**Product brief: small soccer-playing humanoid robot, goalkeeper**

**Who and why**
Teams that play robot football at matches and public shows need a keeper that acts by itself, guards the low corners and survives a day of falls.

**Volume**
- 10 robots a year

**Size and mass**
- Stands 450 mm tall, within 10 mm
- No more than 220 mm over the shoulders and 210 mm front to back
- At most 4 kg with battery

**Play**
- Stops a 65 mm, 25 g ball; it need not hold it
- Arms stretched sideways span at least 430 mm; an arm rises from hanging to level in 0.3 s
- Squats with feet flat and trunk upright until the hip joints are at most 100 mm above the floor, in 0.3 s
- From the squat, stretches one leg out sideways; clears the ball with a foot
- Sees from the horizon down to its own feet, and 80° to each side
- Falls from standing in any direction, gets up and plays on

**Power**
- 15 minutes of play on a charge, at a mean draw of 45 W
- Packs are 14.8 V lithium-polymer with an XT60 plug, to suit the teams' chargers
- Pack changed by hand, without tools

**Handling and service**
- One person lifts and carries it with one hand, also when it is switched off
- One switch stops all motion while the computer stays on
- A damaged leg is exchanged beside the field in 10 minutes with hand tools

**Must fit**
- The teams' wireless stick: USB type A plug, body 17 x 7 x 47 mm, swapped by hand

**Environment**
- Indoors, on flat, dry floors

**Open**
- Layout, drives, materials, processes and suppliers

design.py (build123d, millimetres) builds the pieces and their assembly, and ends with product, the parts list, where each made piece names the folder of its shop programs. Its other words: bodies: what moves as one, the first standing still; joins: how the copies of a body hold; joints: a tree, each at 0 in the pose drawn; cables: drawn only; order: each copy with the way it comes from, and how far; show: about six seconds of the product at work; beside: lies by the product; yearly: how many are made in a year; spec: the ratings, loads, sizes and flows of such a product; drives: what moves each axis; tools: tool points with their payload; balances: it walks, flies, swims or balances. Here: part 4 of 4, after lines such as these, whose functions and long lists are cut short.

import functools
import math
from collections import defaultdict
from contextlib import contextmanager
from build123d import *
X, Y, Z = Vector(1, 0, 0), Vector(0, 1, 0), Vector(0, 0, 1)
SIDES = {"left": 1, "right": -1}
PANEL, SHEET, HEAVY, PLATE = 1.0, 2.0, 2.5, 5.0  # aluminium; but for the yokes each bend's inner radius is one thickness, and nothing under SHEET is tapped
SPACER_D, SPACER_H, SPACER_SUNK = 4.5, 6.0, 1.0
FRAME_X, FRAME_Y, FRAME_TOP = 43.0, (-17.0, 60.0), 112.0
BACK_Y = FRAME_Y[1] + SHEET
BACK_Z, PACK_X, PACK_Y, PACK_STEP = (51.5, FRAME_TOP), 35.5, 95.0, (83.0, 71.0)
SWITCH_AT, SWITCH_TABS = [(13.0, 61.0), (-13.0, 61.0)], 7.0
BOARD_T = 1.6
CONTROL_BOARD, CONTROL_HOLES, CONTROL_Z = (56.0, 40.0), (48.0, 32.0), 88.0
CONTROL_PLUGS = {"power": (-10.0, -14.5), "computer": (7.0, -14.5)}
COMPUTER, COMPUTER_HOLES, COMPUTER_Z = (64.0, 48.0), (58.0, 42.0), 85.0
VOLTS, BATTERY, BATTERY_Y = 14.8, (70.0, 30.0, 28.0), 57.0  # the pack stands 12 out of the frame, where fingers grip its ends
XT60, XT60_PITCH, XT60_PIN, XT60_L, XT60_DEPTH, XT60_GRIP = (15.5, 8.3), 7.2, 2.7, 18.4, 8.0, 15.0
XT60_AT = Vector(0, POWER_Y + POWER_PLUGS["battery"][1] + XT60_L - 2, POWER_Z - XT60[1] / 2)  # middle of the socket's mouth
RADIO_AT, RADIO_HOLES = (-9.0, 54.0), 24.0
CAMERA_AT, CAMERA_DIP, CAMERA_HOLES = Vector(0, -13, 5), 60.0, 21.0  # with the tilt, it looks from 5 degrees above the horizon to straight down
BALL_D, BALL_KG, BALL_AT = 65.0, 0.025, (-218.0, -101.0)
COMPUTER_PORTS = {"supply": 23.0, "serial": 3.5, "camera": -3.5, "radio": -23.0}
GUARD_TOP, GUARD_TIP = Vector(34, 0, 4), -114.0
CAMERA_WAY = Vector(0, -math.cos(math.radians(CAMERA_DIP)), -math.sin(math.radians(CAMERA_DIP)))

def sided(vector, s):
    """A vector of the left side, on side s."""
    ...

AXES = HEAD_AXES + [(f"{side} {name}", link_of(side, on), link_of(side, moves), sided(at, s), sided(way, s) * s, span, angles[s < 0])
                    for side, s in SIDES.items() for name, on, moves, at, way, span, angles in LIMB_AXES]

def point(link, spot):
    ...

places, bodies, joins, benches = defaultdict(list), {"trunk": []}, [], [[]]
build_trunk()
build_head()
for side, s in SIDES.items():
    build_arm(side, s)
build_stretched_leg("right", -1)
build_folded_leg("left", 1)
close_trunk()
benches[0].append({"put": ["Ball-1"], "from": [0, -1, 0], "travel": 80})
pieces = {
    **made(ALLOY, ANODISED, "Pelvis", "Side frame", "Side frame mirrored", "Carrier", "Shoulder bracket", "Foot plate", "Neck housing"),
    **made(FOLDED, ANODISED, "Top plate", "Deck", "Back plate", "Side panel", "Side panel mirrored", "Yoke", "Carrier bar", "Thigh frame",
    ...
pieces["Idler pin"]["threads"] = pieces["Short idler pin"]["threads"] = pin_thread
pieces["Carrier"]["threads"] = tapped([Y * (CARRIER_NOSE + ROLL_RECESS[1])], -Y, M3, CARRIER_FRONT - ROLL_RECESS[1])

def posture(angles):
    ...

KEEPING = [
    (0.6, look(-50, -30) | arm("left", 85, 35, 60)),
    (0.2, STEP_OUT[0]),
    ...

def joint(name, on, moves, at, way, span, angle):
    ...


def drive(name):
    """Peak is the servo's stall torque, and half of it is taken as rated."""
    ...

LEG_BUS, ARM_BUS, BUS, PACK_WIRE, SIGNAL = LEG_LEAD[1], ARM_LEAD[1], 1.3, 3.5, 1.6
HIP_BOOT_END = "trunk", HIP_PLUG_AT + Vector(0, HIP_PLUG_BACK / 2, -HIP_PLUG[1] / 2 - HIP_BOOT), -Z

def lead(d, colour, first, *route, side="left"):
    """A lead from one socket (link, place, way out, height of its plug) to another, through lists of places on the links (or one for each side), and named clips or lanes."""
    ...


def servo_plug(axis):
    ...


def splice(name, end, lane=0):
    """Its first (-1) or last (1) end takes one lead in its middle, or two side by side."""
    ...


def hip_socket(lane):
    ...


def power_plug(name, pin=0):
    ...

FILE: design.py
def control_plug(name):
    x, z = CONTROL_PLUGS[name]
    return "trunk", Vector(x, FRAME_Y[1] - SPACER_H - BOARD_T, CONTROL_Z + z), -Y, 8


def port(name):
    return "trunk", Vector(COMPUTER_PORTS[name], BACK_Y + SPACER_H + BOARD_T + 3, COMPUTER_Z - COMPUTER[1] / 2 + 4), -Z


def switch_tab(k, pin):
    return "trunk", Vector(SWITCH_AT[k][0] + pin * SWITCH_TABS / 2, PACK_Y - 17, SWITCH_AT[k][1]), -Y


def pack_wire(pin):
    x = pin * XT60_PITCH / 2
    return ("trunk", Vector(x, BATTERY_Y + BATTERY[1] / 2, XT60_AT.Z - 22), Y, 4), [("trunk", (x, XT60_AT.Y + XT60_GRIP + 11, XT60_AT.Z - 11))], ("trunk", XT60_AT + Vector(x, XT60_GRIP), Y)


# Leads of each side: thickness, colour, socket, way, socket
LIMB_LEADS = [
    (BUS, "black", power_plug("hip yaw"), [("trunk", (27, -7, 35), (32, -4, 34))], servo_plug("hip yaw")),
    (LEG_BUS, "black", power_plug("leg"), [("trunk", (4, -2, 17), (1, 9, 11), (4, 24, 10))], "supply lane", hip_socket("supply lane")),
    (BUS, "black", power_plug("leg bus"), [("trunk", (12, -7, 33), (5, 3, 24), (3, 14, 16), (6, 25, 12))], "bus lane", hip_socket("bus lane")),
    (LEG_BUS, "black", HIP_BOOT_END, [("trunk", (10, 80, -22), (-2, 83, -48)), ("hip", (7, 67, -18), (4, 45, -13))], splice("hip", -1, -1)),
    (BUS, "white", splice("hip", 1, -1), [("hip", (11, 18, -10), (16, 29, 4), (18, 27, 20), (19, 19, 21), (19, 15, 9))], servo_plug("hip roll")),
    (BUS, "black", splice("hip", -1, 1), [("hip", (-8, 46, -12), (-15, 41, -9), (-14, 23, 0))], servo_plug("hip pitch")),
    (LEG_BUS, "black", splice("hip", 1, 1), [("hip", (-14.5, 14, -9), (-22, 18, 10), (-20, 11, 18)), ("thigh", (-19, -13, -11), (-19.5, 2, -19))], "thigh",
     [("thigh", (-12, 11, -53), (16, 18, -41)), ("knee", (15, 24, 16))], splice("knee", -1, -1)),
    (BUS, "black", splice("knee", -1, 1), [("knee", (-8, 11, 11), (-12, 2, 18))], servo_plug("upper knee")),
    (BUS, "black", splice("knee", 1, 1), [("knee", (-9, 11, -33), (-12, 2, -40))], servo_plug("lower knee")),
    (LEG_BUS, "black", splice("knee", 1, -1), [("knee", (10, 13, -29)), ("shin", (10, -13, -23), (-5, -18, -24), (-15, -15, -24))], "shin",
     [("shin", (-19, -14, -43), (-19, -13, -73)), ("ankle", (-18, 22, -29), (-16, 34, -20), (-17, 13, 7.5))], splice("ankle", 1, -1)),
    (BUS, "black", splice("ankle", -1, -1), [("ankle", (-8, 46, 12), (-15, 42, 8), (-14, 24, 0))], servo_plug("ankle pitch")),
    (BUS, "white", splice("ankle", 1, 1), [("ankle", (11, 18, 10), (16, 29, -4), (18, 27, -20), (19, 19, -21), (19, 15, -9))], servo_plug("ankle roll")),
    (ARM_BUS, "black", power_plug("arm"), splice("arm", -1, -1)),
    (BUS, "black", splice("arm", 1, -1), [("trunk", (11, 26, 101), (9, 10, 103))], servo_plug("shoulder pitch")),
    (ARM_BUS, "black", splice("arm", 1, 1), [("trunk", (16, 39, 104), (21, 49, 102))], "strap",
     {"left": [("trunk", (53, 46, 121), (52, 33, 132))], "right": [("trunk", (49, 37, 109), (47, 24, 108))]},
     [("shoulder", (55, -12, 37), (49, 10, 22), (54, 12, 12))], splice("shoulder", -1, -1)),
    (BUS, "black", splice("shoulder", -1, 1), [("shoulder", (75, 15, 18), (65, 14, 23))], servo_plug("shoulder roll")),
    (BUS, "black", splice("shoulder", 1), [("shoulder", (57, -15, 7), (48.5, -15, 4), (52, -15, -28), (67, 12, -25)), ("upper arm", (-9, 16, -45), (-2, 3, -47), (3, -14, -44), (21, -16, -49))], "upper arm",
     [("upper arm", (23, 16, -42), (19, 19, -40), (10, 19, -42)), ("forearm", (-24, 1, 5))], servo_plug("elbow")),
]
CAMERA_PLUG = "hood", CAMERA_AT + X * 4 - CAMERA_WAY * 2, -CAMERA_WAY
TRUNK_LEADS = [
    (PACK_WIRE, "red", *pack_wire(-1)),
    (PACK_WIRE, "black", *pack_wire(1)),
    (BUS, "red", switch_tab(0, 1), [("trunk", (12, 70, 59), (1, 59, 61), (-9, 53, 64))], power_plug("switches", 1.5)),
    (BUS, "red", switch_tab(0, -1), [("trunk", (5, 68, 60), (-4, 59, 63), (-12, 53, 64))], power_plug("switches", 0.5)),
    (BUS, "red", switch_tab(1, 1), [("trunk", (-11, 68, 60), (-15, 59, 65))], power_plug("switches", -0.5)),
    (BUS, "red", switch_tab(1, -1), [("trunk", (-18, 68, 60), (-20, 58, 65))], power_plug("switches", -1.5)),
    (SIGNAL, "red", port("supply"), [("trunk", (23, 66, 57), (26, 50, 62), (27, 39, 65))], power_plug("computer")),
    (SIGNAL, "blue", port("serial"), [("trunk", (3, 68, 58), (-3, 46, 61), (1, 37, 68))], control_plug("computer")),
    (SIGNAL, "blue", power_plug("control"), [("trunk", (13, 47, 66), (2, 36, 74), (-7, 38, 75))], control_plug("power")),
    (SIGNAL, "black", port("radio"), [("trunk", (-24, 65, 57), (-27, 49, 68), (-24, 41, 91), (-19, 41, 102), (-10, 52, 109))], ("trunk", Vector(*RADIO_AT, FRAME_TOP + HEAVY), -Z)),
    (SIGNAL, "green", port("camera"), [("trunk", (-3, 67, 57), (-3, 46, 64), (-2, 38, 80), (-2, 39, 103), (-1, 43, 114), (9, 49, 137)), ("head", (3, 27, 12), (5, 14, 11), (7, 14, 32), (8, 8, 46), (6, -6, 48), (7, -21, 45)), ("hood", (1, 16, -2), (-3, 17, 12), (-1, 7, 19))], CAMERA_PLUG),
    (BUS, "blue", power_plug("neck pan"), [("trunk", (14, 44, 70), (7, 41, 85), (1, 39, 105), (1, 43, 116), (12, 49, 135)), ("head", (3, 25, 10), (3, 15, 13), (10, 13, 22), (21, 6, 26), (21, -2, 34))], servo_plug("neck pan")),
    (BUS, "blue", power_plug("head tilt"), [("trunk", (21, 40, 70), (8, 40, 91), (2, 39, 103), (-1, 40, 116), (2, 48, 138)), ("head", (-1, 24, 7), (-2, 14, 15), (-4, 14, 37), (-1, 1, 50), (1, -8, 50), (1, -25, 44))], servo_plug("head tilt")),
]
cables = [lead(*way, side=side) for side in SIDES for way in LIMB_LEADS] + [lead(*way) for way in TRUNK_LEADS]

product = {
    "name": "Goalkeeper soccer humanoid",
    "yearly": 10,
    "pieces": pieces,
    "bodies": bodies,
    "joins": joins,
    "joints": [joint(*axis) for axis in AXES],
    "drives": [drive(axis[0]) for axis in AXES],
    "tools": [{"on": f"Guard-{k}", "at": point(f"{side} forearm", sided(Vector(12, 0, GUARD_TIP), s)), "payload_kg": BALL_KG} for k, (side, s) in enumerate(SIDES.items(), 1)],
    "balances": True,
    "beside": ["Ball-1"],
    "cables": cables,
    "order": benches[0],
    "show": [{"move": posture(angles), "seconds": seconds} for seconds, angles in KEEPING],
    "spec": {"grams": 3200, "volts": VOLTS, "watts": 45, "run_hours": 0.25},
}
